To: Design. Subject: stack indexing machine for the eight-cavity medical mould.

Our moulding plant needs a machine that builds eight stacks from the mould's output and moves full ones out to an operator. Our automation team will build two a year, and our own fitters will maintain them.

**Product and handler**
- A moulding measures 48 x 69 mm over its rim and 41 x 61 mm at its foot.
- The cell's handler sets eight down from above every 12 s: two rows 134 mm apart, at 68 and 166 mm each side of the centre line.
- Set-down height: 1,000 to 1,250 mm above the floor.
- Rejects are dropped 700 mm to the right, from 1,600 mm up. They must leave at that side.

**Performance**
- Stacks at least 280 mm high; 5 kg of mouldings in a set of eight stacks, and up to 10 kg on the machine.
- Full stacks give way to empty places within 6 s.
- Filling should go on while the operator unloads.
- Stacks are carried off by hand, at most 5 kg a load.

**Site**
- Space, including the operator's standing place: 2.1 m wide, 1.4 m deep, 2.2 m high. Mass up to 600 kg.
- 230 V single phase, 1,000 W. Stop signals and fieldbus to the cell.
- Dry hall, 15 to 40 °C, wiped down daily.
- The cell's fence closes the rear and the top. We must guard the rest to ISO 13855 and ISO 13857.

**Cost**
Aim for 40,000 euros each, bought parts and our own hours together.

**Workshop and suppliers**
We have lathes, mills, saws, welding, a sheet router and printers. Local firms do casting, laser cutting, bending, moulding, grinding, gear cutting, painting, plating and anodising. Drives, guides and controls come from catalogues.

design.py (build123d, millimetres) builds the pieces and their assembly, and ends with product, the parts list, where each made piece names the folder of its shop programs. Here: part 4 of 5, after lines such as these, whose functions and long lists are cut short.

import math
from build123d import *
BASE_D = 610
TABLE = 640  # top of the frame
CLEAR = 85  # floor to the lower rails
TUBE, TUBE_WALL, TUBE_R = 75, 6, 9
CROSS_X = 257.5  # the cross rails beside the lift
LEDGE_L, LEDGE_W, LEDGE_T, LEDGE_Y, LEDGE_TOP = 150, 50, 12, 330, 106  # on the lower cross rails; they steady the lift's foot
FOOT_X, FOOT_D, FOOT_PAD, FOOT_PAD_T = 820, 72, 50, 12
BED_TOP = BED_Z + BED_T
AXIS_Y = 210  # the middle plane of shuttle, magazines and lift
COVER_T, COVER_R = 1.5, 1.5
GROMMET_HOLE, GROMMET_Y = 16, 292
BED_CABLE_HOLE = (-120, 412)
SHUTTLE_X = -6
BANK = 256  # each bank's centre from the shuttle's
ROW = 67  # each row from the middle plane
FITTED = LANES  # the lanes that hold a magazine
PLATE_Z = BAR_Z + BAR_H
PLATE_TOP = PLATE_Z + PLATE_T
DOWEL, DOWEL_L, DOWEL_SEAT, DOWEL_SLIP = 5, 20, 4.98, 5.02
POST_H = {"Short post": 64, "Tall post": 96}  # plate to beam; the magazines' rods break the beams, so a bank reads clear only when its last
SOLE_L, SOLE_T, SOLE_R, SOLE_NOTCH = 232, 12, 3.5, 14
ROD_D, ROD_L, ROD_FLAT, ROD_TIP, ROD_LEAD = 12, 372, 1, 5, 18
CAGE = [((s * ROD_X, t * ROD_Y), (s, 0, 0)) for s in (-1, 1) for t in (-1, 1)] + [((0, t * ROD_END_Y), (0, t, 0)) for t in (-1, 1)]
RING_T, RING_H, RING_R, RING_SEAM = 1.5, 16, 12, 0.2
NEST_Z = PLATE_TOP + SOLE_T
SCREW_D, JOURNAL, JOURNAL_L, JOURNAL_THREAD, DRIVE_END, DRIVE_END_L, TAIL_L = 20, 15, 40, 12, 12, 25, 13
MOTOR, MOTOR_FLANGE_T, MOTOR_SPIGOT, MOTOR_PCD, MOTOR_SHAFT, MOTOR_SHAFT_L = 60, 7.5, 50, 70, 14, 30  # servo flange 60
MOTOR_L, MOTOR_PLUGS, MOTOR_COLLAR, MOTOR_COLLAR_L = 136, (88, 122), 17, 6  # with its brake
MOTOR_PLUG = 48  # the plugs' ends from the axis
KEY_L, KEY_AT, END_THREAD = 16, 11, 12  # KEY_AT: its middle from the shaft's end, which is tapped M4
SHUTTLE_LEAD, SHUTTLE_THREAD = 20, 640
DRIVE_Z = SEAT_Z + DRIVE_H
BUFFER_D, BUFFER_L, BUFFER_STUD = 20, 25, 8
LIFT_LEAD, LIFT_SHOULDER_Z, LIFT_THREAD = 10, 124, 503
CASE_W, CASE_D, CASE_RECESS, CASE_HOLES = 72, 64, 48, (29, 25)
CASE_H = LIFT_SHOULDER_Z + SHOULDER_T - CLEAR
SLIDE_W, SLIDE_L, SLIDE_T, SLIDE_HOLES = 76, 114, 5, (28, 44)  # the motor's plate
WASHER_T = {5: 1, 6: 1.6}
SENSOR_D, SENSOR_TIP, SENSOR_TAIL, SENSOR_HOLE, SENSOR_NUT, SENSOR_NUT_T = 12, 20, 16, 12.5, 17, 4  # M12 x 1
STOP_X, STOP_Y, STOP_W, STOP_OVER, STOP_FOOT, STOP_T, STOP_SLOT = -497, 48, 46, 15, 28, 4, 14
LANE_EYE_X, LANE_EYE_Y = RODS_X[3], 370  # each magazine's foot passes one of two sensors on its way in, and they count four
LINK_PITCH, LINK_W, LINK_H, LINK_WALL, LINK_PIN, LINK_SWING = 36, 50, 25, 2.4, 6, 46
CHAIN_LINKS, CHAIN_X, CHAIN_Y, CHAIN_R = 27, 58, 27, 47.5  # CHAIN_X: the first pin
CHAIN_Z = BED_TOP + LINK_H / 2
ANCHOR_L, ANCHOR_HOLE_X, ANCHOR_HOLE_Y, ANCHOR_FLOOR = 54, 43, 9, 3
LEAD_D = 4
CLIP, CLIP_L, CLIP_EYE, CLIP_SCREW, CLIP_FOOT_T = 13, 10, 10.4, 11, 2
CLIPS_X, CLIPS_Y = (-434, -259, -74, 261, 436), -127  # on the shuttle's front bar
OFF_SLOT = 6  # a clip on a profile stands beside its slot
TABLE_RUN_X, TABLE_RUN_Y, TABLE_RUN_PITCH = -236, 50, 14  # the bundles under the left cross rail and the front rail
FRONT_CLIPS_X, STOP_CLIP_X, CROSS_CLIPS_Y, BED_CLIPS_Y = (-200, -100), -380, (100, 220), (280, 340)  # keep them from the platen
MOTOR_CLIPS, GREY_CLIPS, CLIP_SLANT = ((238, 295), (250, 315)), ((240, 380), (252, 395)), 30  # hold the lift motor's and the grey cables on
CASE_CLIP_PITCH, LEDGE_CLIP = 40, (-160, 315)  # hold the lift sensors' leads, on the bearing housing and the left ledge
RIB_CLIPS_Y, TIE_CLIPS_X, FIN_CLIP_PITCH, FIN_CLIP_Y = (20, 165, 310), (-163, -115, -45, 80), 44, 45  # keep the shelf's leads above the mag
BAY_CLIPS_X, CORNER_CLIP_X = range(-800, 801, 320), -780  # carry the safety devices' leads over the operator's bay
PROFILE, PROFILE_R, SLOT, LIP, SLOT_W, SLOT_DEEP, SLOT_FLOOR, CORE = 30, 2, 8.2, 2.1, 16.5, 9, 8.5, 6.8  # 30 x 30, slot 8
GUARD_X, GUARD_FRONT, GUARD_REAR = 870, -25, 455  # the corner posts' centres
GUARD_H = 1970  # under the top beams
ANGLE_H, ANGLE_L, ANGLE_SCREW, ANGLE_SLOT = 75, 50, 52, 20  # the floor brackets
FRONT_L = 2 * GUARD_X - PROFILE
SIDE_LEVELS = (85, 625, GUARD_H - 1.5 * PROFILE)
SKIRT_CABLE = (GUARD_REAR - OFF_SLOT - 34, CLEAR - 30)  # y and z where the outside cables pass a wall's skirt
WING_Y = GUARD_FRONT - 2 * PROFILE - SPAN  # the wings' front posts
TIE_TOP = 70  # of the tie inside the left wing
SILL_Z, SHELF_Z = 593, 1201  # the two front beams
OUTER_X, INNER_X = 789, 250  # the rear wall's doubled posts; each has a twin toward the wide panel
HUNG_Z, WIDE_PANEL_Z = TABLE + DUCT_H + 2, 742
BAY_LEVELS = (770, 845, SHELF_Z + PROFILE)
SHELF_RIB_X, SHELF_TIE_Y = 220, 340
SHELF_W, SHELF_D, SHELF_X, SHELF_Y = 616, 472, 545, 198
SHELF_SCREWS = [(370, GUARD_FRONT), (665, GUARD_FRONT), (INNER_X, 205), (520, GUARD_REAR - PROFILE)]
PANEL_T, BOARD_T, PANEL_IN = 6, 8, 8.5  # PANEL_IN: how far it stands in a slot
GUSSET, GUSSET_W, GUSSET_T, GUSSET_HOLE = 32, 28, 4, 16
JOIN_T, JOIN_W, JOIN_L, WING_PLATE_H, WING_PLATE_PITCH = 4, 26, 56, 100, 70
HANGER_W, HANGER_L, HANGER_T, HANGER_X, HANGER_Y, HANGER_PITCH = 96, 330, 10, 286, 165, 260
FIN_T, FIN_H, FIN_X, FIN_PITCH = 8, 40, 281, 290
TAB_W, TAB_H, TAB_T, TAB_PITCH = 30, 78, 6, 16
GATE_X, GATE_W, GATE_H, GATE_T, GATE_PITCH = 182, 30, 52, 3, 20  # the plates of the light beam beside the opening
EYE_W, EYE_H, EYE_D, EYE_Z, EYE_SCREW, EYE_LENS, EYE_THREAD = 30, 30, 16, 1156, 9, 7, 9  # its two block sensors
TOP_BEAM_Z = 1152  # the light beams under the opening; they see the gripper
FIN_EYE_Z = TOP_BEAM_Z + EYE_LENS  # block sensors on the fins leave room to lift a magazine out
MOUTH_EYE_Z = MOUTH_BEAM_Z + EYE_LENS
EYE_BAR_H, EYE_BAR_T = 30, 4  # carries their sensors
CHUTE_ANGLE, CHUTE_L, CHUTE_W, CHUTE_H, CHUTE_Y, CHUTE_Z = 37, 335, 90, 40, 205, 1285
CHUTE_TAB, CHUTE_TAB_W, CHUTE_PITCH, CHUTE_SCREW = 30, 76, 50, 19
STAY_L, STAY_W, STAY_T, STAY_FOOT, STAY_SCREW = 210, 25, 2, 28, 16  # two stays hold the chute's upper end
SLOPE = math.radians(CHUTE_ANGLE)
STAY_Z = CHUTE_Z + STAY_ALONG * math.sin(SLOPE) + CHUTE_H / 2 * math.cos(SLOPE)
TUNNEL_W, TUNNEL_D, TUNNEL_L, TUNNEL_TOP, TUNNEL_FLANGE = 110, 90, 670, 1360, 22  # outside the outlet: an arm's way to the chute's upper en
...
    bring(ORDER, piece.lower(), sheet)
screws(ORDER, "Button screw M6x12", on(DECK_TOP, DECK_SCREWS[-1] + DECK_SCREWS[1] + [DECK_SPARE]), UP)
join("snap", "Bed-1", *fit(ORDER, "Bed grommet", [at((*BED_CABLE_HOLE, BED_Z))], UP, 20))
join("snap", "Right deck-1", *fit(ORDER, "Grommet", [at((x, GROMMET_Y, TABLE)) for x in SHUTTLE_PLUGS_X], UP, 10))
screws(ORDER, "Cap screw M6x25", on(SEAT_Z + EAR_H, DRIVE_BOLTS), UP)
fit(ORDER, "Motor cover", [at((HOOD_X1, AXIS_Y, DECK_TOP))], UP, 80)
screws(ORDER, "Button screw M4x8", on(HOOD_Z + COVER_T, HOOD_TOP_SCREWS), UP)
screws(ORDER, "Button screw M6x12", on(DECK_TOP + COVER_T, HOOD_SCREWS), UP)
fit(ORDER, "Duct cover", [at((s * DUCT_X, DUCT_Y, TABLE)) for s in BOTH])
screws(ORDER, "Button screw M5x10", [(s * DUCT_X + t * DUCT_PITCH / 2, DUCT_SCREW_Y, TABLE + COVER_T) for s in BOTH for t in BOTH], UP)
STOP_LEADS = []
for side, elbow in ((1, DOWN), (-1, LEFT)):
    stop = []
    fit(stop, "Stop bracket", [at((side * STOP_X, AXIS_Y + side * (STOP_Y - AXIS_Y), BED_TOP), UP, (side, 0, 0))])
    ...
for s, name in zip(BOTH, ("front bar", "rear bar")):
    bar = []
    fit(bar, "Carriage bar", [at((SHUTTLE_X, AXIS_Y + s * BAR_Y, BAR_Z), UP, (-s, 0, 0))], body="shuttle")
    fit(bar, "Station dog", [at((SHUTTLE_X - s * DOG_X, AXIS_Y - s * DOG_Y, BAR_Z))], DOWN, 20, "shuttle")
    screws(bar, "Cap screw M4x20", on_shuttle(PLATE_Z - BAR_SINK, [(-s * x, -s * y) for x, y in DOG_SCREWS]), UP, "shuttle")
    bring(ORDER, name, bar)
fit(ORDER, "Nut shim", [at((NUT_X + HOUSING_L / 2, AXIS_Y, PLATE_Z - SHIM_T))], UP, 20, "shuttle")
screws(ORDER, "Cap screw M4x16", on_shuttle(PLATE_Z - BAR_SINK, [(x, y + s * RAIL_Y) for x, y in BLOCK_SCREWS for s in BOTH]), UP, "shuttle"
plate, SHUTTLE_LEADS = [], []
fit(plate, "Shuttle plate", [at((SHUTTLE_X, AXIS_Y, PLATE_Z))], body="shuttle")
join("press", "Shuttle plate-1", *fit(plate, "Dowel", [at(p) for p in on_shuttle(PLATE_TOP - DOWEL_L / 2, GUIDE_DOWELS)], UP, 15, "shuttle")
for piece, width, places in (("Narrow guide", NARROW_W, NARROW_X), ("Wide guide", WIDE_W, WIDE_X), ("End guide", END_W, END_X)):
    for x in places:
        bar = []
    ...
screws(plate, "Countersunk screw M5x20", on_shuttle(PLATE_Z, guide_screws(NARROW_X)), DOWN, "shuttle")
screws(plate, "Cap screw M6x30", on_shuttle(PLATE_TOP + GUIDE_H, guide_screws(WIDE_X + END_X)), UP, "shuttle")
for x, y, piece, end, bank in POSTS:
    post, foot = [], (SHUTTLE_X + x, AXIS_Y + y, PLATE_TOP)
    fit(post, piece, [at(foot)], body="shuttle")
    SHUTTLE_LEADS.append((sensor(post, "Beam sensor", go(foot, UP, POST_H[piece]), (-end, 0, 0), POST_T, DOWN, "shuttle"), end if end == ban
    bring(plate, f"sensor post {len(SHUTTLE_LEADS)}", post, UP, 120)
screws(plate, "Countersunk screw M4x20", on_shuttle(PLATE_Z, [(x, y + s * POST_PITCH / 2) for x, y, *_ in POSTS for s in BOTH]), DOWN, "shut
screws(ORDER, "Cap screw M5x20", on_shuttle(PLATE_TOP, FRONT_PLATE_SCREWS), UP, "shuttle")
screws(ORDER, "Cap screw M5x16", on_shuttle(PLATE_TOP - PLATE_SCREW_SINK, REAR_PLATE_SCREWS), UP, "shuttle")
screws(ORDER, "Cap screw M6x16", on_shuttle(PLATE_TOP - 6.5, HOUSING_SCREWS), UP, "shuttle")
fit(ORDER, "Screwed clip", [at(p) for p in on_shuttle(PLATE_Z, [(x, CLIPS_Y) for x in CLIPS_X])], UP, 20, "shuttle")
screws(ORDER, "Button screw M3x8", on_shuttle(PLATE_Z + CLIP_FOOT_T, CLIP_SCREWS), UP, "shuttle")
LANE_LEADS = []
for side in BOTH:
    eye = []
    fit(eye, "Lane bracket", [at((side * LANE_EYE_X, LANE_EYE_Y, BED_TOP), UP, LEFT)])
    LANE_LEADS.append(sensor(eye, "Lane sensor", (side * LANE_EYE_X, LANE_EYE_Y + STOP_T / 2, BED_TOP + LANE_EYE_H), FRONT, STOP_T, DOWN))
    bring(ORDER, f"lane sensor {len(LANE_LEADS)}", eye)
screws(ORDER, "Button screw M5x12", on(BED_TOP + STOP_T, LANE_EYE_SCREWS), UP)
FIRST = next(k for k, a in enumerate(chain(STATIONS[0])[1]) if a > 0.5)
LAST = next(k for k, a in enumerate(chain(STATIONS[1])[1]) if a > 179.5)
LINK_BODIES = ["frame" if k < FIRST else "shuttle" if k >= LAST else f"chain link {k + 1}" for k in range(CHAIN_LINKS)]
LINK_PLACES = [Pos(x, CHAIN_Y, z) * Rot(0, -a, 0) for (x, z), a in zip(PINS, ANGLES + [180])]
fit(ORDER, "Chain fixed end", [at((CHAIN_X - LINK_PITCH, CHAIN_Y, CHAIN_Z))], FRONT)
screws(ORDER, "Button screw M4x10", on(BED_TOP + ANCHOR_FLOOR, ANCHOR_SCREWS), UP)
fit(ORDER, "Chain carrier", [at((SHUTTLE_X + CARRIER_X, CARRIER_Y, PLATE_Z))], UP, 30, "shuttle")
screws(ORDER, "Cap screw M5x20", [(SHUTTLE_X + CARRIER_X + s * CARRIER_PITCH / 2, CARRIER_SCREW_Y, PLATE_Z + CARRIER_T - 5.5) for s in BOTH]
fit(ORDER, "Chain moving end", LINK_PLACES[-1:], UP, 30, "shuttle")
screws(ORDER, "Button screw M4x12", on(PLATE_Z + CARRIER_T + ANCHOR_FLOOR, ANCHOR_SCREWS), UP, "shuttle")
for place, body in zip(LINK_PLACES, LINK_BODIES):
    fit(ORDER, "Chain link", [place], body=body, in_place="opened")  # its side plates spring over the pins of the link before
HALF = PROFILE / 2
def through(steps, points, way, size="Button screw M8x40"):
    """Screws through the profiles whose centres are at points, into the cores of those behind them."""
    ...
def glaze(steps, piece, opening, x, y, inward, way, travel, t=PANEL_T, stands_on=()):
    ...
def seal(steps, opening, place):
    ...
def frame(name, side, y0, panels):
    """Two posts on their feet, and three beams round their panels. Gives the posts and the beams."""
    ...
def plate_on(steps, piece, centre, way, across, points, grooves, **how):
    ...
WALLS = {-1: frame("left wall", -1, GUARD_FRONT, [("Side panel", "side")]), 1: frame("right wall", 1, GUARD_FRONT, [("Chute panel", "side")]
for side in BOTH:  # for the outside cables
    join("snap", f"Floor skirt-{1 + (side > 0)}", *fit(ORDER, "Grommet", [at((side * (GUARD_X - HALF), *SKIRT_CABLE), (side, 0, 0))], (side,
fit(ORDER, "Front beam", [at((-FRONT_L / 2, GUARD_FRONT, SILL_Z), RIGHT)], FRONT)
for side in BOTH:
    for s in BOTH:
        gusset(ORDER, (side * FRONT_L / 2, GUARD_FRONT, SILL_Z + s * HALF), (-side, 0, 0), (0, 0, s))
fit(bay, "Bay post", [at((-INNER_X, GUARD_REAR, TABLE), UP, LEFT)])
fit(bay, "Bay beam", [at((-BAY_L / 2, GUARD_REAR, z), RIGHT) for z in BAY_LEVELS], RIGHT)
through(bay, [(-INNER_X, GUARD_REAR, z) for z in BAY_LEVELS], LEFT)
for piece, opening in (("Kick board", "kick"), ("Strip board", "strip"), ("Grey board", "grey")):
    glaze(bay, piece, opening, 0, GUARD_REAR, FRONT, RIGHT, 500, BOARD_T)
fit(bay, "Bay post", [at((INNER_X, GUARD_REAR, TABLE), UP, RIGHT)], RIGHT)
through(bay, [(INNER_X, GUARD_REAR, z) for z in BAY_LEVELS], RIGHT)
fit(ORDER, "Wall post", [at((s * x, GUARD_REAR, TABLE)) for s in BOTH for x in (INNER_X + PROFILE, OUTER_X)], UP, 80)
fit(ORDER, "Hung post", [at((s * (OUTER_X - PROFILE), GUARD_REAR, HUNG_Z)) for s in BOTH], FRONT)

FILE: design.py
for side in BOTH:
    for x in (INNER_X, OUTER_X):
        gusset(ORDER, (side * x, GUARD_REAR + HALF, TABLE), BACK, UP, (False, True))
    for x in (INNER_X + HALF, OUTER_X - HALF):
        centre = (side * x, GUARD_REAR + HALF, WIDE_PANEL_Z + 60)
        plate_on(ORDER, "Joining plate", centre, BACK, RIGHT, [go(centre, RIGHT, s * HALF) for s in BOTH], (UP, UP))
    centre = (side * (INNER_X - HALF), GUARD_REAR - HALF, BAY_LEVELS[2])
    plate_on(ORDER, "Joining plate", centre, FRONT, RIGHT, [go(centre, RIGHT, s * side * HALF) for s in BOTH], (RIGHT, UP))
    for x, way in ((INNER_X + PROFILE + HALF, side), (OUTER_X - PROFILE - HALF, -side)):  # stops under the wide panel's corners
        p = (side * x, GUARD_REAR, WIDE_PANEL_Z - 3.9)
        slot_nuts(ORDER, [p], (way, 0, 0), UP)
        join("rests", f"Wide panel-{1 + (side > 0)}", f"Hammer nut-{len(PLACES['Hammer nut'])}")
        screws(ORDER, "Set screw M6x8", [go(p, (way, 0, 0), 8 - SLOT_DEEP)], (way, 0, 0))
rear_panes = [glaze(ORDER, "Bay panel", "bay", 0, GUARD_REAR, FRONT, UP, 760, stands_on=["Bay beam-3"])]
for side in BOTH:
    rear_panes.append(glaze(ORDER, "Wide panel", "wide", side * (INNER_X + OUTER_X) / 2, GUARD_REAR, FRONT, UP, 1260))
    rear_panes.append(glaze(ORDER, "Narrow panel", "narrow", side * (GUARD_X + OUTER_X) / 2, GUARD_REAR, FRONT, UP, 1360, stands_on=[top_sides[side > 0]]))
fit(ORDER, "Rear top beam", [at((-GUARD_X - HALF, GUARD_REAR, GUARD_H + HALF), RIGHT, UP)])
through(ORDER, [(x, GUARD_REAR, GUARD_H + HALF) for x in REAR_POSTS_X], UP)
for pane in rear_panes:
    seal(ORDER, *pane)
fit(ORDER, "Front top beam", [at((-GUARD_X - HALF, GUARD_FRONT, GUARD_H + HALF), RIGHT, UP)])
through(ORDER, [(s * GUARD_X, GUARD_FRONT, GUARD_H + HALF) for s in BOTH], UP)

# ---------------------------------------------------------------- magazines, each built in a jig and slid into its lane
NESTS = []
for number, lane in enumerate(FITTED, 1):
    magazine, x0 = [], SHUTTLE_X + lane
    sole = fit(magazine, "Magazine foot", [at((x0, AXIS_Y, PLATE_TOP))], body="shuttle")[0]
    join("rests", sole, "Shuttle plate-1")
    for row, s in (("front", -1), ("rear", 1)):
        cage, y0, body = [], AXIS_Y + s * ROW, f"{row} nest {number}"
        fit(cage, "Top ring", [at((x0, y0, NEST_Z + ROD_L - RING_H))], body="shuttle")
        fit(cage, "Magazine rod", [at((x0 + x, y0 + y, NEST_Z), UP, way) for (x, y), way in CAGE], DOWN, 20, "shuttle")
        for way in (LEFT, RIGHT, FRONT, BACK):
            screws(cage, "Button screw M3x6", [go((x0 + x, y0 + y, NEST_Z + ROD_L - RING_H / 2), way, ROD_D / 2 - ROD_FLAT + RING_T) for (x, y), w in CAGE if w == way], way, "shuttle")
        nest = fit(cage, "Nest", [at((x0, y0, NEST_Z))], DOWN, 30, body)[0]
        NESTS.append((body, nest, (x0, y0, NEST_Z), sole, PADS[PUSH_RODS.index((lane - math.copysign(BANK, lane), y0))]))
        bring(magazine, f"{row} cage {number}", cage, UP, 20)
    screws(magazine, "Countersunk screw M5x25", [(x0 + x, AXIS_Y + y, PLATE_TOP) for x, y in CAGE_RODS], DOWN, "shuttle")
    heel = {"at": [x0, AXIS_Y + SOLE_L / 2, PLATE_TOP], "axis": list(LEFT), "angle": 1.5}
    bring(ORDER, f"magazine {number}", magazine, turn=heel, path=[[0, -14, 0], [0, 0, 36], [0, -400, 0]])

# ---------------------------------------------------------------- shelf
shelf, SHELF_LOW, SHELF_TOP, FIN_LEADS, TAB_LEADS = [], SHELF_Z - HALF, SHELF_Z + HALF, [], []
fit(shelf, "Shelf tie", [at((HALF - SHELF_RIB_X, SHELF_TIE_Y, SHELF_Z), RIGHT)])
for x in (SHELF_RIB_X, INNER_X):
    fit(shelf, "Shelf rib", [at((s * x, GUARD_FRONT + HALF, SHELF_Z), BACK, (s, 0, 0)) for s in BOTH])
for side in BOTH:
    through(shelf, [(side * INNER_X, SHELF_TIE_Y, SHELF_Z)], (side, 0, 0), "Button screw M8x70")
screws(shelf, "Button screw M8x20", [(x, GUARD_FRONT + HALF - LIP, SHELF_Z) for x in SHELF_RIBS_X], FRONT)
fit(shelf, "Shelf beam", [at((-FRONT_L / 2, GUARD_FRONT, SHELF_Z), RIGHT, FRONT)], RIGHT, 1150)
for side in BOTH:
    out, hanger = (side, 0, 0), []
    fit(hanger, "Hanger plate", [at((side * HANGER_X, HANGER_Y, SHELF_LOW), UP, out)])
    fit(hanger, "Sensor fin", [at((side * FIN_X, HANGER_Y, FIN_TOP))], DOWN)
    screws(hanger, "Countersunk screw M4x20", [(side * FIN_X, HANGER_Y + s * FIN_PITCH / 2, SHELF_LOW) for s in BOTH], UP)
    eyes = [(side * (FIN_X + FIN_T / 2), AXIS_Y + s * side * ROW, FIN_EYE_Z) for s in BOTH]
    fit(hanger, "Block sensor", [at(p, back(out), (0, -side, 0)) for p in eyes], out, 20)
    screws(hanger, "Cap screw M3x16", [(x - side * FIN_T, y + s * GATE_PITCH / 2, z + EYE_SCREW) for x, y, z in eyes for s in BOTH], back(out))
    FIN_LEADS.append([(x + side * EYE_D / 2, y - side * EYE_W / 2, z) for x, y, z in eyes])
    points = [(side * INNER_X, HANGER_Y + s * HANGER_PITCH / 2, SHELF_LOW) for s in BOTH]
    slot_nuts(shelf, points, DOWN, BACK)
    bring(shelf, f"hanger {side + 2}", hanger, DOWN)
    slot_screws(shelf, points, DOWN, HANGER_T, "Cap screw M6x16")
for y, look, elbow in ((GUARD_FRONT - HALF, BACK, (-0.8, 0, 0.6)), (SHELF_TIE_Y - HALF, FRONT, (-0.8, 0, 0.6))):
    points = [(s * TAB_PITCH / 2, y, SHELF_Z) for s in BOTH]
    slot_nuts(shelf, points, FRONT, RIGHT)
    fit(shelf, "Sensor tab", [at((0, y, SHELF_Z), FRONT)], FRONT, 20)
    slot_screws(shelf, points, FRONT, TAB_T)
    TAB_LEADS.append((sensor(shelf, "Beam sensor", (0, y - TAB_T / 2, TOP_BEAM_Z), look, TAB_T, elbow), elbow))
join("glue", "Shelf beam-1", *fit(shelf, "Cable clip", [at((x, GUARD_FRONT - OFF_SLOT, SHELF_LOW), DOWN) for x in (-635, -460, -340, -72, 24, 187)], DOWN, 20))
GATE_LEADS = []
for y, look in ((GUARD_FRONT + HALF, BACK), (SHELF_TIE_Y - HALF, FRONT)):
    gate, point, across = [], (GATE_X, y, SHELF_Z), (-look[1], 0, 0)
    slot_nuts(shelf, [point], look, RIGHT)
    fit(gate, "Sensor plate", [at(point, look, across)])
    fit(gate, "Block sensor", [at((GATE_X, y, EYE_Z), look, across)], back(look), 20)
    screws(gate, "Button screw M3x10", [go((GATE_X + s * GATE_PITCH / 2, y, EYE_Z + EYE_SCREW), look, GATE_T) for s in BOTH], look)
    bring(shelf, f"block sensor {len(GATE_LEADS) + 1}", gate, DOWN, 70)
    slot_screws(shelf, [point], look, GATE_T, "Button screw M6x10")
    GATE_LEADS.append(go((GATE_X - EYE_W / 2, y, EYE_Z), look, -EYE_D / 2))
RAIL_RUN_Y = GUARD_REAR - PROFILE - OFF_SLOT
for side in BOTH:
    rail_y = GUARD_REAR - PROFILE
    points = [(side * x, GUARD_REAR - HALF, SHELF_Z) for x in (INNER_X + PROFILE, OUTER_X)]
    slot_nuts(ORDER, points, FRONT, UP)
    fit(ORDER, "Shelf rail", [at((side * (INNER_X + HALF), rail_y, SHELF_Z), (side, 0, 0), FRONT)], FRONT)
    washered(ORDER, "Button screw M6x30", [go(p, FRONT, PROFILE - SLOT_DEEP) for p in points], FRONT)
bring(ORDER, "shelf", shelf, FRONT, 500)
through(ORDER, [(s * INNER_X, GUARD_REAR, SHELF_Z) for s in BOTH], BACK)
for side in BOTH:
    gusset(ORDER, (side * FRONT_L / 2, GUARD_FRONT, SHELF_LOW), (-side, 0, 0), DOWN)
    points = [(side * x, y, SHELF_TOP) for x, y in SHELF_SCREWS]
    for p in points:
        slot_nuts(ORDER, [p], UP, BACK if abs(p[0]) == INNER_X else RIGHT)
    fit(ORDER, "Shelf panel", [at((side * SHELF_X, SHELF_Y, SHELF_TOP + PANEL_T * (side < 0)), (0, 0, side), (side, 0, 0))], path=[[0, 0, 2], [0, -480, 0]])
    slot_screws(ORDER, points, UP, PANEL_T)
    bar, inward, x = [], (-side, 0, 0), side * (GUARD_X - HALF - EYE_BAR_T - EYE_D)
    fit(bar, "Sensor bar", [at((0, 0, MOUTH_EYE_Z), (0, 0, side), (side, 0, 0))])
    fit(bar, "Laser sensor", [at((x, AXIS_Y + s * ROW, MOUTH_EYE_Z), inward, (0, -side, 0)) for s in BOTH], inward, 20)
    screws(bar, "Cap screw M3x20", [(x, AXIS_Y + y + dy, MOUTH_EYE_Z + EYE_SCREW) for y, dy in four(ROW, GATE_PITCH / 2)], inward)
    ends = [((side * (GUARD_X - HALF), GUARD_FRONT, MOUTH_EYE_Z), inward), ((side * OUTER_X, GUARD_REAR - HALF, MOUTH_EYE_Z), FRONT)]
    for p, way in ends:
        slot_nuts(ORDER, [p], way, UP)
    bring(ORDER, f"sensor bar {side + 2}", bar, DOWN, 40)
    for p, way in ends:
        slot_screws(ORDER, [p], way, EYE_BAR_T)
    join("glue", f"Shelf rail-{1 + (side > 0)}", *fit(ORDER, "Cable clip", [at((side * x, RAIL_RUN_Y, SHELF_LOW), DOWN) for x in (400, 700)], DOWN, 20))
chute, CHUTE_X = [], GUARD_X + SLOT / 2 - PANEL_T
fit(chute, "Reject chute", [at((CHUTE_X - COVER_T / 2, CHUTE_Y, CHUTE_Z), (math.sin(SLOPE), 0, math.cos(SLOPE)), (math.cos(SLOPE), 0, -math.sin(SLOPE)))])
for s in BOTH:
    out, root = (0, s, 0), (CHUTE_X, CHUTE_Y + s * CHUTE_W / 2, STAY_Z)
    fit(chute, "Chute stay", [at(root, (0, 0, s))], out, 20)
    screws(chute, "Button screw M5x10", [go(go(root, LEFT, STAY_L), out, -COVER_T)], back(out))
    fit(chute, "Nut M5", [at(go(go(root, LEFT, STAY_L), out, STAY_T), out)], out, 12)
bring(ORDER, "chute", chute, LEFT)
for spread, z, t in ((CHUTE_PITCH / 2, CHUTE_Z - CHUTE_SCREW, COVER_T), (CHUTE_W / 2 + STAY_SCREW, STAY_Z, STAY_T)):
    points = [(CHUTE_X + PANEL_T, CHUTE_Y + s * spread, z) for s in BOTH]
    screws(ORDER, "Button screw M5x16", points, RIGHT)
    fit(ORDER, "Nut M5", [at(go(p, LEFT, PANEL_T + t), LEFT) for p in points], LEFT, 12)
TUNNEL_X = CHUTE_X + PANEL_T
fit(ORDER, "Reject tunnel", [at((TUNNEL_X, CHUTE_Y, TUNNEL_TOP))], RIGHT, 20)
screws(ORDER, "Button screw M5x16", [(TUNNEL_X + COVER_T, CHUTE_Y + y, TUNNEL_TOP + z) for y, z in TUNNEL_SCREWS], RIGHT)
fit(ORDER, "Nut M5", [at((CHUTE_X, CHUTE_Y + y, TUNNEL_TOP + z), LEFT) for y, z in TUNNEL_SCREWS], path=[[-120, 0, 0], [0, -900, 0]])
STRIPS = {"Long slot strip": FRONT_L, "Half slot strip": 820, "Short slot strip": 400}
for piece, beam, p, way in (("Long slot strip", "Front beam-1", (0, GUARD_FRONT - HALF, SILL_Z), FRONT), ("Short slot strip", "Bay beam-3", (0, GUARD_REAR - HALF, BAY_LEVELS[2]), FRONT),
                            *[("Half slot strip", "Front beam-1", (s * 410.5, GUARD_FRONT, SILL_Z + HALF), UP) for s in BOTH],
                            *[("Half slot strip", "Shelf beam-1", (s * 430, GUARD_FRONT - HALF, SHELF_Z), FRONT) for s in BOTH]):
    join("snap", beam, *fit(ORDER, piece, [at(p, way)], way, 10))


# ---------------------------------------------------------------- wings, with the operator's devices
def hang(piece, centre, way, length, along=UP):
    """An eared case that looks along way, on the slot that runs along along."""
    points = [go(centre, along, s * (length / 2 + 10)) for s in BOTH]
    plate_on(ORDER, piece, centre, way, tuple(Vector(along).cross(Vector(way))), points, (along, along), path=[[60 * w for w in way], [0, -600, 0]])


def stop_button(centre, way):
    hang("Emergency stop box", centre, way, STATION)
    fit(ORDER, "Emergency stop button", [at(go(centre, way, STATION_D + 39), way)], way, 20)


WING_REAR, WING_FACE, OUTSIDE_X = GUARD_FRONT - PROFILE, WING_Y - HALF, GUARD_X + HALF
OUTSIDE_RUN = (WING_Y + OFF_SLOT, SIDE_LEVELS[1] + OFF_SLOT, GUARD_REAR - OFF_SLOT)  # down the front post, along the middle beams, down the rear post
for side, name in ((-1, "left wing"), (1, "right wing")):
    posts, beams = frame(name, side, WING_Y, [("Wing panel", "wing"), ("Side panel", "side")])
    x, out, inward = side * (GUARD_X - HALF), (side, 0, 0), (-side, 0, 0)
    for z, face in ((72, -1), (1800, side)):
        centre = (side * GUARD_X + face * HALF, GUARD_FRONT - HALF, z)
        plate_on(ORDER, "Wing plate", centre, (face, 0, 0), BACK, [(centre[0], centre[1] + y, z + dz) for y, dz in four(HALF, WING_PLATE_PITCH / 2)], [UP] * 4)
    if side < 0:
        fit(ORDER, "Wing tie", [at((x + GUSSET_HOLE, WING_FACE, TIE_TOP - HALF), BACK)], RIGHT, 20)
        for y in (GUARD_FRONT, WING_Y):
            slot_nuts(ORDER, [(x + GUSSET_HOLE, y, TIE_TOP)], UP, BACK)
            gusset(ORDER, (x, y, TIE_TOP), RIGHT, UP, (False, True))
    hang("Light curtain", (x, WING_Y, CURTAIN_Z), inward, CURTAIN_L)
    hang("Floor curtain", (x, FLOOR_CURTAIN_Y, SIDE_LEVELS[0]), inward, FLOOR_CURTAIN_L, BACK)
    stop_button((x, WING_REAR, INNER_ESTOP_Z), inward)
    for y in (WING_Y, GUARD_REAR):  # anchored to the floor once the table is level and the feet are set
        point = (side * OUTSIDE_X, y, ANGLE_SCREW)
        slot_nuts(ORDER, [point], out, UP)
        fit(ORDER, "Floor bracket", [at((*point[:2], 0), UP, out)], out, 20)
        slot_screws(ORDER, [point], out, GUSSET_T)
    front, level, rear = OUTSIDE_RUN
    for profile_copy, along, points in ((posts[0], UP, [(front, 750), (front, 1000)]), (beams[1], BACK, [(-400, level), (-150, level)]),
                                        (WALLS[side][1][1], BACK, [(50, level), (350, level)]), (WALLS[side][0][1], UP, [(rear, 250), (rear, 500)])):
        join("glue", profile_copy, *fit(ORDER, "Cable clip", [at((side * OUTSIDE_X, y, z), out, along) for y, z in points], out, 20))
fit(ORDER, "Front top beam", [at((-GUARD_X - HALF, WING_Y, GUARD_H + HALF), RIGHT, UP)])  # ties the wings, and keeps the light curtain in line
through(ORDER, [(s * GUARD_X, WING_Y, GUARD_H + HALF) for s in BOTH], UP)
hang("Touch panel", (-GUARD_X, WING_FACE, TOUCH_Z), FRONT, 150)
stop_button((-GUARD_X, WING_FACE, ESTOP_Z), FRONT)
hang("Reset box", (-GUARD_X, WING_FACE, RESET_Z), FRONT, STATION)
fit(ORDER, "Reset button", [at((-GUARD_X, WING_FACE - STATION_D, RESET_Z), FRONT)], FRONT, 20)
hang("Isolator", (GUARD_X, WING_FACE, ISOLATOR_Z), FRONT, ISOLATOR_H)
fit(ORDER, "Isolator knob", [at((GUARD_X, WING_FACE - ISOLATOR_D, ISOLATOR_Z), FRONT)], FRONT, 20)
MAINS_IN, MAINS_OUT = [(GUARD_X + x, WING_FACE - z, ISOLATOR_Z + y) for x, y, z in ISOLATOR_ENTRIES]
fit(ORDER, "Mains inlet", [at(MAINS_IN, DOWN)], DOWN, 20)
fit(ORDER, "Gland", [at(MAINS_OUT, DOWN)], DOWN, 10)

# ================================================================ cables
CABLES = []
QUAD = [(2.1, 2.1, 2.1), (2.1, -2.1, -2.1), (-2.1, 2.1, -2.1), (-2.1, -2.1, 2.1)]  # four leads side by side, along any axis
YELLOW, GREY, ORANGE, GREEN = "#e6d21e plastic", "#6d7178 plastic", "#d9662b plastic", "#2f7d4a plastic"
BROWN, BLUE, EARTH = "#6b4226 plastic", "#2456b3 plastic", "#7fae2a plastic"
GAP_Y, UNDER_Z, DROP_Y = -5, TABLE - TUBE - CLIP / 2, BASE_D - TUBE - 18  # between table and sill; under the top rails; between the rear rails
BOX_SIDE, TERMINAL_Y = BOX_X - BOX_W / 2, DIN_Y + 27
ROW_L, ROW_H, ROW_D = MODULES["Terminal row"][:3]
FIELD_ROW, SAFE_ROW, POWER_ROW = [place.position for place in PLACES["Terminal row"]]
TERMINAL_X = FIELD_ROW.X + ROW_H / 2


def run(corners, d, body="frame"):
    """Points and directions along corners, each rounded to a little over three diameters."""
    points = [Vector(p) for p in corners]
    ways = [(b - a).normalized() for a, b in zip(points, points[1:])]
    through = [(points[0], ways[0])]
    for p, a, b in zip(points[1:], ways, ways[1:]):
        tangent = 3.25 * d * math.tan(math.radians(a.get_angle(b)) / 2)
        through += [(p - a * tangent, a), (p + b * tangent, b)] * (tangent > 0.1)
    return [[body, [round(v, 2) for v in p], [round(v, 4) for v in way]] for p, way in through + [(points[-1], ways[-1])]]


def cable(d, finish, corners):
    CABLES.append({"d": d, "finish": finish, "through": run(corners, d)})


def beside(corners, k):
    return [go(p, QUAD[k], 1) for p in corners]


def clips(host, points, way, along, **how):
    """Saddles round the leads that pass points, on the face of host that looks along way."""
    join("glue", host, *fit(ORDER, "Cable clip", [at(go(p, way, -CLIP / 2), way, along) for p in points], way, 20, **how))


def to_terminals(x, gland, level=UNDER_Z):
    """Down beside the control box, through one of its glands, and into a terminal row."""
    y, z = GLANDS[-1][gland]
    entry = z - 17 * (y > GLAND_Y[0])
    inside = {8: [(-375, 260, 400), (-400, TERMINAL_Y, 400), (SAFE_ROW.X + ROW_H / 2, TERMINAL_Y, 400)], 9: [(FIELD_ROW.X, y, 355), (FIELD_ROW.X, DIN_Y + ROW_D, 355)]}
    return [(x, y, level), (x, y, z), (-BOX_SIDE - 20, y, z), *inside.get(gland, [(-BOX_SIDE - 38, TERMINAL_Y, entry), (TERMINAL_X, TERMINAL_Y, entry)])]

# The shuttle's eight leads: along its front bar, through the chain, and over the table's edge.
BAR_RUN = (AXIS_Y + CLIPS_Y, PLATE_Z + CLIP / 2)
CHAIN_TOP, CHAIN_MOUTH = CHAIN_Z + 2 * CHAIN_R, CHAIN_X - ANCHOR_L
TABLE_RUNS = [(TABLE_RUN_X - TABLE_RUN_PITCH * bundle, TABLE_RUN_Y - TABLE_RUN_PITCH * bundle) for bundle in range(2)]
SHUTTLE_WAYS = [  # bundle, place in it, and corners: across from the plug, y and z
    (1, 1, [(0, 102, 762), (16, *BAR_RUN)]), (0, 1, [(0, 102, 768)]),
    (0, 0, [(0, 236, 768), (4, 78, 768)]), (1, 0, [(0, 236, 738), (0, *BAR_RUN)]),
    (1, 2, [(0, 254, 800), (14, 280, 790), (48, 276, 778), (48, BAR_RUN[0], 771), (48, *BAR_RUN)]), (0, 2, [(0, 254, 797), (2, 257, 760), (-12, 200, 760), (-12, 84, 760)]),
    (0, 3, [(0, 120, 778), (0, 80, 774)]), (1, 3, [(0, 120, 797), (2, 122, 768), (-15, *BAR_RUN)]),
]
for (start, end), (bundle, k, steps) in zip(SHUTTLE_LEADS, SHUTTLE_WAYS):
    corners = [(start[0] + across, y, z) for across, y, z in steps]
    y = CHAIN_Y + (bundle - 0.5) * 8.4
    gather = [(-38 + 12 * end, *BAR_RUN)] if end else [(-32, 62, 764)]
    corners = corners[:-1] + beside(corners[-1:], k) if end else corners
    passes = run([start, *corners, *beside([*gather, (gather[0][0], y, CHAIN_TOP), (CHAIN_MOUTH, y, CHAIN_TOP)], k)], LEAD_D, "shuttle")
    for place, body in list(zip(LINK_PLACES, LINK_BODIES))[LAST:FIRST - 2:-1]:
        middle, ahead = [(place * Pos(x, y - CHAIN_Y + QUAD[k][1], -QUAD[k][2])).position for x in (LINK_PITCH / 2, LINK_PITCH / 2 - 1)]
        passes.append([body, [round(v, 2) for v in middle], [round(v, 4) for v in ahead - middle]])
    x, (down, front) = -50 - 9 * bundle, TABLE_RUNS[bundle]
    way = [(CHAIN_MOUTH, y, CHAIN_Z), (x + 42, y, CHAIN_Z), (x + 26, GAP_Y, CHAIN_Z - 2), (x, GAP_Y, UNDER_Z), (x, front, UNDER_Z), (down, front, UNDER_Z), *to_terminals(down, 3 + bundle)]
    flipped = (QUAD[k][0], QUAD[k][1], -QUAD[k][2])
    CABLES.append({"d": LEAD_D, "finish": YELLOW, "through": passes + run([go(p, flipped, 1) for p in way], LEAD_D)})
clips(top_front, [(x, y, UNDER_Z) for x in FRONT_CLIPS_X for _, y in TABLE_RUNS], DOWN, RIGHT)
clips(top_cross[0], [(x, y, UNDER_Z) for x, _ in TABLE_RUNS for y in CROSS_CLIPS_Y], DOWN, BACK)

# The two station sensors, the two lane sensors, and the lift's three.
BED_RUN_X = TABLE_RUN_X - 2 * TABLE_RUN_PITCH
cable(LEAD_D, YELLOW, [STOP_LEADS[0], go(STOP_LEADS[0], DOWN, 12), (STOP_X + 10, GAP_Y, TABLE), (STOP_X + 10, GAP_Y, UNDER_Z), (STOP_X + 10, TABLE_RUN_Y, UNDER_Z), *beside([(BED_RUN_X, TABLE_RUN_Y, UNDER_Z), *to_terminals(BED_RUN_X, 5)], 0)])
clips(top_front, [(STOP_CLIP_X, TABLE_RUN_Y, UNDER_Z)], DOWN, RIGHT)
clips(top_cross[0], [(BED_RUN_X, y, UNDER_Z) for y in CROSS_CLIPS_Y + BED_CLIPS_Y], DOWN, BACK)
HOLE_X, HOLE_Y = BED_CABLE_HOLE
ON_BED, LOOP_Z, CROSS_Z = BED_TOP + 4.5, BED_TOP + 22, UNDER_Z - 12
DOWN_THE_BED = [(HOLE_X, HOLE_Y, LOOP_Z), (HOLE_X, HOLE_Y, CROSS_Z), (BED_RUN_X, HOLE_Y, CROSS_Z), (BED_RUN_X, BED_CLIPS_Y[1] + 25, UNDER_Z), *to_terminals(BED_RUN_X, 5)]
ALONG_THE_BED = [(HOLE_X + 70, HOLE_Y, ON_BED), (HOLE_X + 35, HOLE_Y, LOOP_Z), *DOWN_THE_BED]
cable(LEAD_D, YELLOW, [STOP_LEADS[1], go(STOP_LEADS[1], LEFT, 25), *beside([(400, HOLE_Y, ON_BED), *ALONG_THE_BED], 2)])
cable(LEAD_D, YELLOW, [LANE_LEADS[1], go(LANE_LEADS[1], DOWN, 30), *beside([(LANE_EYE_X - 40, HOLE_Y, ON_BED), *ALONG_THE_BED], 1)])
cable(LEAD_D, YELLOW, [LANE_LEADS[0], (*LANE_LEADS[0][:2], LOOP_Z + QUAD[3][2]), *beside(DOWN_THE_BED, 3)])
CASE_RUN_X, CASE_RUN = (CASE_W + CLIP) / 2, CLEAR + CASE_H - CLIP / 2  # beside the lift's bearing housing
ON_LEDGE = (*LEDGE_CLIP, LEDGE_TOP + CLIP / 2)
BEHIND_THE_LIFT = [(CASE_RUN_X, 135, CASE_RUN), (CASE_RUN_X, 305, CASE_RUN), (-100, 305, CASE_RUN), go(ON_LEDGE, RIGHT, 25), go(ON_LEDGE, LEFT, 25), (-215, 305, GLAND_Z[0])]
clips("Lift bearing housing-1", [(CASE_RUN_X, AXIS_Y + s * CASE_CLIP_PITCH / 2, CASE_RUN) for s in BOTH], RIGHT, BACK)
clips("Ledge-1", [ON_LEDGE], UP, RIGHT, path=[[0, 0, 80], [0, 400, 0]])
for k, start in enumerate(LIFT_LEADS):
    corners = [go(start, BACK, 14)] if k < 2 else [go(start, DOWN, 15), (26, 86, 520), (26, 86, CASE_RUN)]
    cable(LEAD_D, YELLOW, [start, *corners, *beside([*BEHIND_THE_LIFT, *to_terminals(-235, 0)[1:]], k)])

# Under the shelf: the light curtains and the inner stop buttons, and the beams over the stacks.
BEAM_RUN, TIE_RUN = (GUARD_FRONT - OFF_SLOT, SHELF_LOW - CLIP / 2), (SHELF_TIE_Y + HALF + 3.5, SHELF_LOW - 11.8)
WALL_X, WING_RUN = GUARD_X - HALF - CLIP / 2, GUARD_FRONT - 60
RIB_RUN_PITCH, FIN_RUN_Y, GATE_RUN_Y = (PROFILE - CLIP) / 2, 348, SHELF_TIE_Y + OFF_SLOT


def from_shelf(bundle, y, z=BEAM_RUN[1]):
    x = RIB_RUN_PITCH * (bundle - 1) - SHELF_RIB_X
    return [(x, y, z), (x, DROP_Y, z), (x, DROP_Y, UNDER_Z), *to_terminals(x, (8, 7, 6, 9)[bundle], GLAND_Z[-1] + 40)]


CURTAIN_TOP, CURTAIN_FOOT, CURTAIN_X = CURTAIN_Z + CURTAIN_L / 2, CURTAIN_Z - CURTAIN_L / 2, WALL_X - 16
BAY_RUN_Z, BAY_DROP_Y = GUARD_H - CLIP / 2, WING_RUN - 40
OVER_THE_BAY = [(CURTAIN_X, BEAM_RUN[0], BAY_RUN_Z), (-WALL_X, BEAM_RUN[0], BAY_RUN_Z), (-WALL_X, BAY_DROP_Y, BAY_RUN_Z), (-WALL_X, BAY_DROP_Y, BEAM_RUN[1])]
STOP_LEAD_Y = WING_REAR - 25
for k, corners in enumerate((
        [(-CURTAIN_X, WING_Y, CURTAIN_TOP), (-CURTAIN_X, WING_Y, CURTAIN_TOP + 22), *beside(OVER_THE_BAY[2:], 0)],
        [(CURTAIN_X, STOP_LEAD_Y, INNER_ESTOP_Z + STATION / 2), (CURTAIN_X, STOP_LEAD_Y, GUARD_H - 40), *beside(OVER_THE_BAY, 1)],
        [(-CURTAIN_X, STOP_LEAD_Y, INNER_ESTOP_Z - STATION / 2), (-CURTAIN_X, STOP_LEAD_Y, 1280), (-WALL_X, WING_RUN - 25, 1240), (-WALL_X, WING_RUN - 25, BEAM_RUN[1] + QUAD[2][2])],
        [(CURTAIN_X, WING_Y, CURTAIN_TOP), (CURTAIN_X, WING_Y, CURTAIN_TOP + 22), *beside(OVER_THE_BAY, 3)])):
    cable(LEAD_D, YELLOW, [*corners, *beside([(-WALL_X + 4, WING_RUN, BEAM_RUN[1]), (-800, *BEAM_RUN), *from_shelf(0, BEAM_RUN[0])], k)])
clips("Front top beam-1", [(x, BEAM_RUN[0], BAY_RUN_Z) for x in BAY_CLIPS_X], DOWN, RIGHT)
clips("Side beam-9", [(-WALL_X, BAY_DROP_Y, SIDE_LEVELS[2] + RIB_RUN_PITCH)], RIGHT, UP)
clips("Shelf beam-1", [(CORNER_CLIP_X, *BEAM_RUN)], DOWN, RIGHT)
clips("Shelf rib-1", [from_shelf(bundle, y)[0] for bundle in (0, 2) for y in RIB_CLIPS_Y], DOWN, BACK)
for side in BOTH:  # each level bar is cascaded to the upright one above it
    x, y = side * CURTAIN_X, FLOOR_CURTAIN_Y - FLOOR_CURTAIN_L / 2
    cable(LEAD_D, YELLOW, [(x, WING_Y, CURTAIN_FOOT), (x, WING_Y, CURTAIN_FOOT - 14), (x, y - 20, SIDE_LEVELS[0]), (x, y, SIDE_LEVELS[0])])
for k, (side, s) in enumerate(((-1, -1), (1, -1), (-1, 1), (1, 1))):
    x, y, dip = side * (GUARD_X - HALF - EYE_BAR_T - EYE_D / 2), AXIS_Y + s * ROW, BEAM_RUN[1] - 10
    way = beside([(x, y, BEAM_RUN[1]), (x, RAIL_RUN_Y, BEAM_RUN[1]), (side * 310, RAIL_RUN_Y, BEAM_RUN[1]), (side * 280, RAIL_RUN_Y, dip), *from_shelf(3, RAIL_RUN_Y, dip)], k)
    cable(LEAD_D, YELLOW, [(*way[0][:2], MOUTH_EYE_Z + EYE_H / 2), *way])
for side, (near, far) in zip(BOTH, FIN_LEADS):  # the left pair's leads leave to the rear, the right pair's to the front
    x, ahead, dip = near[0], (0, -side, 0), FIN_TOP - FIN_H + 4
    fin, clip_x = f"Sensor fin-{1 + (side > 0)}", side * (FIN_X + (FIN_T + CLIP) / 2)
    clips(fin, [(clip_x, near[1] + (side * EYE_W + s * FIN_CLIP_PITCH) / 2, FIN_TOP - FIN_H + CLIP / 2) for s in BOTH], (side, 0, 0), BACK)
    if side > 0:
        way = [(clip_x, FIN_CLIP_Y + 25, FIN_EYE_Z), (clip_x, FIN_CLIP_Y - 25, FIN_EYE_Z), (clip_x, *BEAM_RUN), *from_shelf(2, BEAM_RUN[0])]
        clips(fin, [(clip_x, FIN_CLIP_Y, FIN_EYE_Z)], RIGHT, BACK)
    else:
        way = [(x, FIN_RUN_Y, BEAM_RUN[1]), *from_shelf(1, FIN_RUN_Y)]
        clips("Shelf rib-3", [(-INNER_X - RIB_RUN_PITCH, FIN_RUN_Y, BEAM_RUN[1])], DOWN, RIGHT)
    cable(LEAD_D, YELLOW, [near, go(near, ahead, 15), *beside(way, 0)])
    cable(LEAD_D, YELLOW, [far, go(far, ahead, 20), (x, near[1] + side * 55, dip), (x, near[1] - side * 12, dip), *beside(way, 1)])
(front, elbow), (rear, _) = TAB_LEADS
cable(LEAD_D, YELLOW, [front, go(front, elbow, 20), *beside([(-48, *BEAM_RUN), *from_shelf(2, BEAM_RUN[0])], 2)])
cable(LEAD_D, YELLOW, [rear, go(rear, elbow, 15), (-75, *TIE_RUN), *beside([(-95, GATE_RUN_Y, BEAM_RUN[1]), *from_shelf(1, GATE_RUN_Y)], 2)])
for start, y, bundle in zip(GATE_LEADS, (BEAM_RUN[0], GATE_RUN_Y), (2, 1)):
    cable(LEAD_D, YELLOW, [start, go(start, LEFT, 16), *beside([(GATE_X - 70, y, BEAM_RUN[1]), *from_shelf(bundle, y)], 3)])
clips("Shelf tie-1", [(x, GATE_RUN_Y, BEAM_RUN[1]) for x in TIE_CLIPS_X], DOWN, RIGHT)

# Tags on the leads.
for k, way in ((0, RIGHT), (3, LEFT), (5, LEFT), (6, RIGHT), (7, LEFT)):
    fit(ORDER, "Cable tag", [at(go(SHUTTLE_LEADS[k][0], DOWN, 1), UP, way)], body="shuttle", in_place="tied")
fit(ORDER, "Cable tag", [at(go(STOP_LEADS[0], DOWN, 1), UP, LEFT)], in_place="tied")
fit(ORDER, "Cable tag", [at(go(rear, elbow, 1), back(elbow), BACK)], in_place="tied")


# Outside the guard, clear of the curtains' fields: the operator's devices on the left, and the mains on the right.
def outside(side):
    """From the wing's middle beam, round under the base, to below the gland in the floor of that side's box."""
    x, (front, level, rear), (gland_x, gland_y), (inward_y, low) = side * (OUTSIDE_X + CLIP / 2), OUTSIDE_RUN, FLOOR_GLANDS[side], SKIRT_CABLE
    return [(x, front, level), (x, rear, level), (x, rear, 160), (x, inward_y, low), (gland_x, inward_y, low), (gland_x, gland_y, low)]


for k, z in ((0, TOUCH_Z - 50), (2, ESTOP_Z), (1, RESET_Z)):
    way = beside([(*outside(-1)[0][:2], z), *outside(-1)], k)
    cable(LEAD_D, YELLOW, [(way[0][0], WING_FACE, way[0][2]), *way, (*way[-1][:2], SAFE_ROW.Z - ROW_L / 2)])
POWER_ROW_FOOT = POWER_ROW.Z - ROW_H / 2
cable(8, GREY, [go(MAINS_OUT, UP, 15), go(MAINS_OUT, DOWN, 70), (*outside(1)[0][:2], 1100), *outside(1), (*FLOOR_GLANDS[1], POWER_ROW_FOOT)])


# The motors' cables, and the two grey ones between the boxes.
def over_rail(side, saddle, y, d):
    """Corners from the run at y behind the lift, through a saddle on that side's lower cross rail."""
    eye = (side * saddle[0], saddle[1], CLEAR + TUBE + CLIP / 2)
    slant = (side * math.sin(math.radians(CLIP_SLANT)), -math.cos(math.radians(CLIP_SLANT)), 0)
    clips(low_cross[1 + (side > 0)], [eye], UP, slant)
    return [go(eye, slant, (y - eye[1]) / slant[1]), go(eye, slant, 2.5 * d)]


AMP_LOW, AMP_TOP = AMP_Z - AMP_H / 2, AMP_Z + AMP_H / 2
for d, finish, plug, z, y, x, saddle in zip((8, 6), (ORANGE, GREEN), MOTOR_PLUGS, GLAND_Z, GLAND_Y, SHUTTLE_PLUGS_X, MOTOR_CLIPS):
    level = CLEAR + SLIDE_T + plug
    cable(d, finish, [(MOTOR_PLUG, LIFT_MOTOR_Y, level), (150, LIFT_MOTOR_Y, level), *over_rail(1, saddle, LIFT_MOTOR_Y, d), (CROSS_X, GLAND_Y[0], z), (420, GLAND_Y[0], z), (500, y, z), (AMP_X[0], y, z), (AMP_X[0], y, AMP_LOW)])
    cable(d, finish, [(x, AXIS_Y + MOTOR_PLUG, DRIVE_Z), (x, GROMMET_Y, DRIVE_Z), (x, GROMMET_Y, AMP_TOP)])
for left, right, saddle, x in zip((1, 2), (2, 3), GREY_CLIPS, (400, 450)):
    (y0, z0), (y1, z1), y = GLANDS[-1][left], GLANDS[1][right], saddle[1] + 25
    cable(10, GREY, [(TERMINAL_X, y0 - 5, z0), (-BOX_SIDE - 20, y0, z0), (-244, y0, z0), *over_rail(-1, saddle, y, 10)[::-1], *over_rail(1, saddle, y, 10), (244, y1, z1), (x, y1, z1), (x, GLAND_Y[0], POWER_ROW_FOOT)])

# In the boxes.
def terminal(piece, k, row, copy=0):
    """The kth terminal of a module, in its lower or right (-1), or in its upper or left (1) row."""
    w, h, d, count = MODULES[piece][:4]
    return tuple((PLACES[piece][copy] * Pos((k + 0.5) * w / count - w / 2, -row * (h / 2 - 7), d - 14)).position)


def field_row(k, row=-1):
    return terminal("Terminal row", k, row)


def safe_row(k, row=1):
    return terminal("Terminal row", k, row, 1)


def power_row(k, row=1):
    return terminal("Terminal row", k, row, 2)


def wire(finish, a, b, level, d=2.5, by=()):
    """A wire from terminal to terminal, laid at y = level by way of these (x, z)."""
    cable(d, finish, [a, (a[0], level, a[2]), *[(x, level, z) for x, z in by], (b[0], level, b[2]), b])


AMP_PLUGS = [{(s, t): (x + 11 * s, BACKPLATE_Y + AMP_D + 10, AMP_Z + 35 * t) for s in BOTH for t in BOTH} for x in AMP_X]
for k, (s, finish) in enumerate(zip(BOTH, (BROWN, BLUE))):  # live and neutral
    wire(finish, power_row(k), terminal("Breaker", k, -1), 292 + 3 * k)
    wire(finish, terminal("Breaker", k, 1), terminal("Contactor", k, 1), 306 + 3 * k)
    wire(finish, terminal("Contactor", k, -1), terminal("Contactor", k, -1, 1), 306 + 3 * k)
    for plugs in AMP_PLUGS:
        wire(finish, terminal("Contactor", k, 1, 1), go(plugs[-1, 1], UP, 12 + 4 * s), 366 + 3 * k)
    wire(finish, terminal("Breaker", k, 1), power_row(5 + k), 312 + 3 * k)
    wire(finish, field_row(6 + k), terminal("Power supply", k, -1), 351 + 3 * k)
for k in range(2):  # 24 V and 0 V
    wire(BLUE, terminal("Power supply", k, 1), terminal("Controller", k, -1), 335 + 3 * k)
    wire(BLUE, terminal("Power supply", 2 + k, 1), terminal("Safety relay", k, 1), 335 + 3 * k)
    wire(BLUE, terminal("Power supply", 3 + k, -1), field_row(3 + k), 357 + 3 * k)
    wire(BLUE, terminal("Controller", 12 + k, 1), terminal("Input block", k, 1), 296 + 3 * k)
wire(GREY, terminal("Input block", 4, -1), field_row(22), 312, 8)
wire(GREY, terminal("Controller", 8, -1), field_row(14), 318, 5)

# The safety relay's channels, each with a wire of its own to the second terminal row.
SAFE_INPUTS = {"light curtains": 2, "inner stop buttons": 2, "outer stop button": 2, "stop from the cell": 2, "reset button": 1, "mirror contacts": 1}
SAFE_OUTPUTS = {"first contactor": 1, "second contactor": 1, "shuttle: safe stop": 2, "lift: safe stop": 2, "lift: brake supply": 2, "to the cell: bay occupied": 2, "to the cell: stop": 2}
INPUT_COUNT, LAST_TERMINAL = sum(SAFE_INPUTS.values()), MODULES["Safety relay"][3] - 1
for row, count, first, level in ((1, INPUT_COUNT, 7, 335), (-1, sum(SAFE_OUTPUTS.values()), 7 + INPUT_COUNT, 344)):
    for k in range(count):
        a, b = terminal("Safety relay", LAST_TERMINAL - k, row), safe_row(first + k)
        wire(BLUE, a, b, level, by=[(a[0], b[2])])
wire(GREY, safe_row(2, -1), field_row(11, 1), 284, 6)  # the cores that go on to the drive box
for d, finish, dy, end in ((5, GREY, -4, safe_row(27, -1)), (4, GREEN, 4, terminal("Controller", 8, 1))):  # the cell's safety link, and its fieldbus
    y, z = CELL_SOCKET[0] + dy, CELL_SOCKET[1]
    cable(d, finish, [(-BOX_SIDE - GLAND_THREAD, y, z), (-BOX_SIDE - 40, y, z), (-BOX_SIDE - 80, y, end[2] + 2 * dy), (end[0], y, end[2]), end])

for n, plugs in enumerate(AMP_PLUGS):
    for k, row in enumerate(BOTH):  # each contactor's coil; each brake relay's contact, and its coil
        wire(BLUE, terminal("Contactor", 2, row, n), power_row(10 + 7 * n + 2 * k), 319 + 3 * k)
        wire(BLUE, terminal("Brake relay", k, -1, n), power_row(23 + 2 * n + k), 290 + 3 * k)
        wire(BLUE, terminal("Brake relay", k, 1, n), go(plugs[-1, 1], DOWN, 4 + 8 * k), 372 + 3 * k + 6 * n)
    wire(BLUE, terminal("Contactor", 3, -1, n), power_row(14 + 7 * n), 313)
    wire(GREY, power_row(29 - 2 * n, -1), plugs[-1, -1], 374 + 8 * n, 5)  # 24 V for the drive's logic, and its safe inputs
wire(BLUE, terminal("Contactor", 3, 1), terminal("Contactor", 3, 1, 1), 313)
wire(GREEN, power_row(28), go(AMP_PLUGS[0][1, -1], UP, 12), 388, 4)
wire(GREEN, AMP_PLUGS[0][1, 1], AMP_PLUGS[1][1, 1], 385, 4)


def earth_wire(lug, level, *corners):
    """From a lug on a mounting plate, out to y = level, and on by corners."""
    x, _, z = bend = go(lug, UP, 12)
    cable(2.5, EARTH, [lug, bend, (x, level, z), *corners])


for side, z in ((-1, 345), (1, 300)):
    *_, for_lid, for_base, lid, base = EARTH_LUGS[side]
    turn = go(lid, UP, 20)
    earth_wire(for_lid, 366, (for_lid[0], 366, 150), (side * 700, 366, 150), (side * 700, *turn[1:]), turn, lid)  # a loop, so that the lid can be set down behind the base
    earth_wire(for_base, 230, (for_base[0], 230, z), (base[0], 230, z), go(base, DOWN, 25), base)
ends = (field_row(8), terminal("Power supply", 2, -1), power_row(2, -1), power_row(7, -1))  # the lower grey cable's earth core, the supply, the mains, and that core's other end
for lug, end, level in zip(EARTH_LUGS[-1][:2] + EARTH_LUGS[1][:2], ends, (290, 363, 280, 275)):
    earth_wire(lug, level, (end[0], level, end[2]), end)
for lug, plugs in zip(EARTH_LUGS[1][2:], AMP_PLUGS):
    end = go(plugs[1, -1], DOWN, 12)
    earth_wire(lug, 335, (end[0], end[1] + 10, 300), go(end, BACK, 10), end)


# ================================================================ what each piece is made of, or bought as
def made(material, finish, *names):
    return {name: {"folder": name.lower().replace(" ", "_"), "material": material, "finish": finish} for name in names}


def bought(name, material, finish, grams, *threads, **more):
    return {"bought": name, "material": material, "finish": finish, "grams": grams, **({"threads": list(threads)} if threads else {}), **more}


def thread(male, d, start, way, length, pitch=None):
    return {"male": male, "d": d, "pitch": pitch or PITCH[d], "from": list(start), "to": list(go(start, way, length))}


def box_threads():
    return ([thread(False, 6, (x, BOX_WALL + BOX_BOSS_H, z), FRONT, BOX_BOSS_H) for x, z in four(*BOX_BOSSES)]
            + [thread(False, 5, (x, BOX_D, z), FRONT, 10) for x, z in four(*BOX_LUGS)])


ORIGIN, STEEL, ALLOY, STAINLESS = (0, 0, 0), "mild steel S235", "aluminium 6061-T6", "stainless steel 304"
WHITE, BLACK, BRIGHT, FILM, BOX_GREY = "#e4e4e0 paint", "#1c1b1a paint", "zinc steel", "#e6e2da plastic", "#8d9399 paint"
JOURNAL_M15 = thread(True, JOURNAL, (0, 0, -JOURNAL_L), UP, JOURNAL_THREAD, 1)
SCREW_END, ROTOR_END = thread(False, 4, (0, 0, -JOURNAL_L - DRIVE_END_L), UP, END_THREAD), thread(False, 4, (0, 0, -MOTOR_SHAFT_L), UP, END_THREAD)
BARREL = thread(True, SENSOR_D, (0, 0, -SENSOR_TAIL), UP, SENSOR_TAIL + SENSOR_TIP, 1)
SHUTTLE_UNIT, LIFT_UNIT = [f"rolled ball screw 20 x {lead} with flanged nut, ends machined" for lead in (SHUTTLE_LEAD, LIFT_LEAD)]
SHUTTLE_SERVO, LIFT_SERVO = [f"AC servo motor 230 V 400 W, flange 60, keyed shaft, safe absolute encoder, spring brake 24 V, for the {axis}" for axis in ("shuttle", "lift")]
GUIDE_UNIT, CHAIN_UNIT = "profile rail guide size 15 with two blocks", "cable chain 25 x 50, pitch 36"
THRUST, FLOATING = "angular contact ball bearing 7002, sealed, 15 x 32 x 9", "deep groove ball bearing 6002-2RS, 15 x 32 x 9"
BOX_UNIT, SWITCH_UNIT = "sheet steel enclosure 455 x 400 x 200 with lid", "lockable isolator switch 230 V 16 A in its case"
STOP_UNIT, RESET_UNIT = "emergency stop station, two channels 24 V", "push button station 24 V"
PIECES = {
    **made(STEEL, WHITE, "Lower long rail", "Front top rail", "Rear top rail", "Middle top rail", "Left top rail", "Right top rail", "Lower cross rail", "Top cross rail",
           "Box rail", "Leg", "Stub", "End cap", "Box strap", "Ledge", "Bed", "Rail beam"),
    **made(STAINLESS, "stainless steel", "Left deck", "Right deck", "Motor cover", "Duct cover", "Top ring", "Reject chute", "Belt guard", "Sensor plate", "Sensor bar", "Reject tunnel", "Floor skirt"),
    **made("steel DC01", BLACK, "Side sheet"),
    **made(STEEL, BLACK, "Flag", "Stop bracket", "Sensor mast", "Lifting lug", "Lane bracket", "Steady bracket"),
    **made(STEEL, "blackened steel", "Foot bar", "Motor plate", "Bearing cover", "Spacer"),
    **made(ALLOY, "black anodised", "Carriage bar", "Shuttle plate", "Wide guide", "End guide", "Narrow guide", *POST_H, "Chain carrier", "Magazine foot", "Magazine rod",
           "Bearing block", "Support block", "Motor mount", "Nut housing", "Platen", "Head bar", "Lift bearing housing", "Push rod", "Sensor tab"),
    **made("acetal (POM)", "white plastic", "Nest", "Pad"),
    **made("aluminium 6063-T6", "aluminium", *[name.capitalize().replace("_", " ") for name in PROFILES]),
    **made(ALLOY, "aluminium", "Joining plate", "Wing plate", "Hanger plate", "Sensor fin"),
    **made("PC", FILM, "Side panel", "Chute panel", "Wing panel", "Narrow panel", "Wide panel", "Bay panel", "Shelf panel"),
    **made("PVC", "#8b8f96 plastic", "Grey board", "Strip board", "Kick board"),
    **made(STEEL, BRIGHT, "Control mounting plate", "Drive mounting plate"),

    **{name: {"bought": f"{SCREW_STANDARDS[name.split()[0]]} {name.split()[-1]}", "finish": "blackened steel"} for name in PLACES if " screw M" in name},
    "Button screw M3x8": {"bought": "ISO7380 M3x8", "finish": BRIGHT},
    **{f"Nut M{m}": {"bought": f"ISO4032 M{m}"} for m in (5, 8, 16)},
    "Foot pad": {**made(STEEL, WHITE, "Foot pad")["Foot pad"], "threads": [thread(False, 16, ORIGIN, DOWN, FOOT_PAD_T)]},
    **made(STAINLESS, "stainless steel", "Nut shim", "Chute stay"),
    **made(STEEL, "blackened steel", "Station dog"),
    "Weld nut": bought("hexagon weld nut DIN 929 M6, A2", STAINLESS, "stainless steel", 3, thread(False, 6, ORIGIN, UP, 5)),
    **{f"Washer M{m}": {"bought": f"ISO7089 M{m}"} for m in WASHER_T},
    "Large washer M6": bought("large washer ISO 7093 M6", STEEL, BRIGHT, 3),
    "Shaft end washer": bought("shaft end washer 20 x 3 for M4", "steel C45", "blackened steel", 7),
    "Bed shim": bought("shim washer 25 for M6, A2, thickness to suit", STAINLESS, "stainless steel", 4),
    "Screw key": bought("parallel key DIN 6885 A 4 x 4 x 16", "steel C45", "steel", 2),
    "Motor key": bought("parallel key DIN 6885 A 5 x 5 x 16", "steel C45", "steel", 3),
    "Dowel": {"bought": f"ISO2338 {DOWEL}x{DOWEL_L}"},
    "Hammer nut": bought("hammer nut M6 for slot 8", STEEL, BRIGHT, 3, thread(False, 6, (0, 0, 1.6), DOWN, 5.8)),
    "Gusset": bought("die-cast corner bracket for 30 x 30 profile", "aluminium A380", "aluminium", 28),
    **{f"{name} gasket": bought("rubber glazing wedge for slot 8, cut from the roll", "rubber EPDM", "black rubber", grams) for name, grams in (("Side", 110), ("Wing", 60), ("Narrow", 85), ("Wide", 95), ("Bay", 75))},
    **{name: bought("slot cover strip for slot 8, cut to length", "PVC", "black plastic", round(length / 55)) for name, length in STRIPS.items()},
    "Levelling foot": bought("levelling foot M16 x 100, base 72", STEEL, BRIGHT, 520, thread(True, 16, (0, 0, 28), UP, 92)),
    "Guard foot": bought("adjustable foot M8 x 30, base 25", STEEL, BRIGHT, 40, thread(True, 8, (0, 0, 12), UP, 30)),
    "Floor bracket": bought("slotted floor bracket for 30 x 30 profile", STEEL, BRIGHT, 95),
    "Buffer": bought("urethane buffer 20 x 25, 90 Shore A, with M6 stud", "TPU", "black rubber", 16, thread(True, 6, ORIGIN, DOWN, BUFFER_STUD)),
    "Bumper": bought("urethane bumper ring 32 x 17 for a shaft of 20", "TPU", "black rubber", 10),
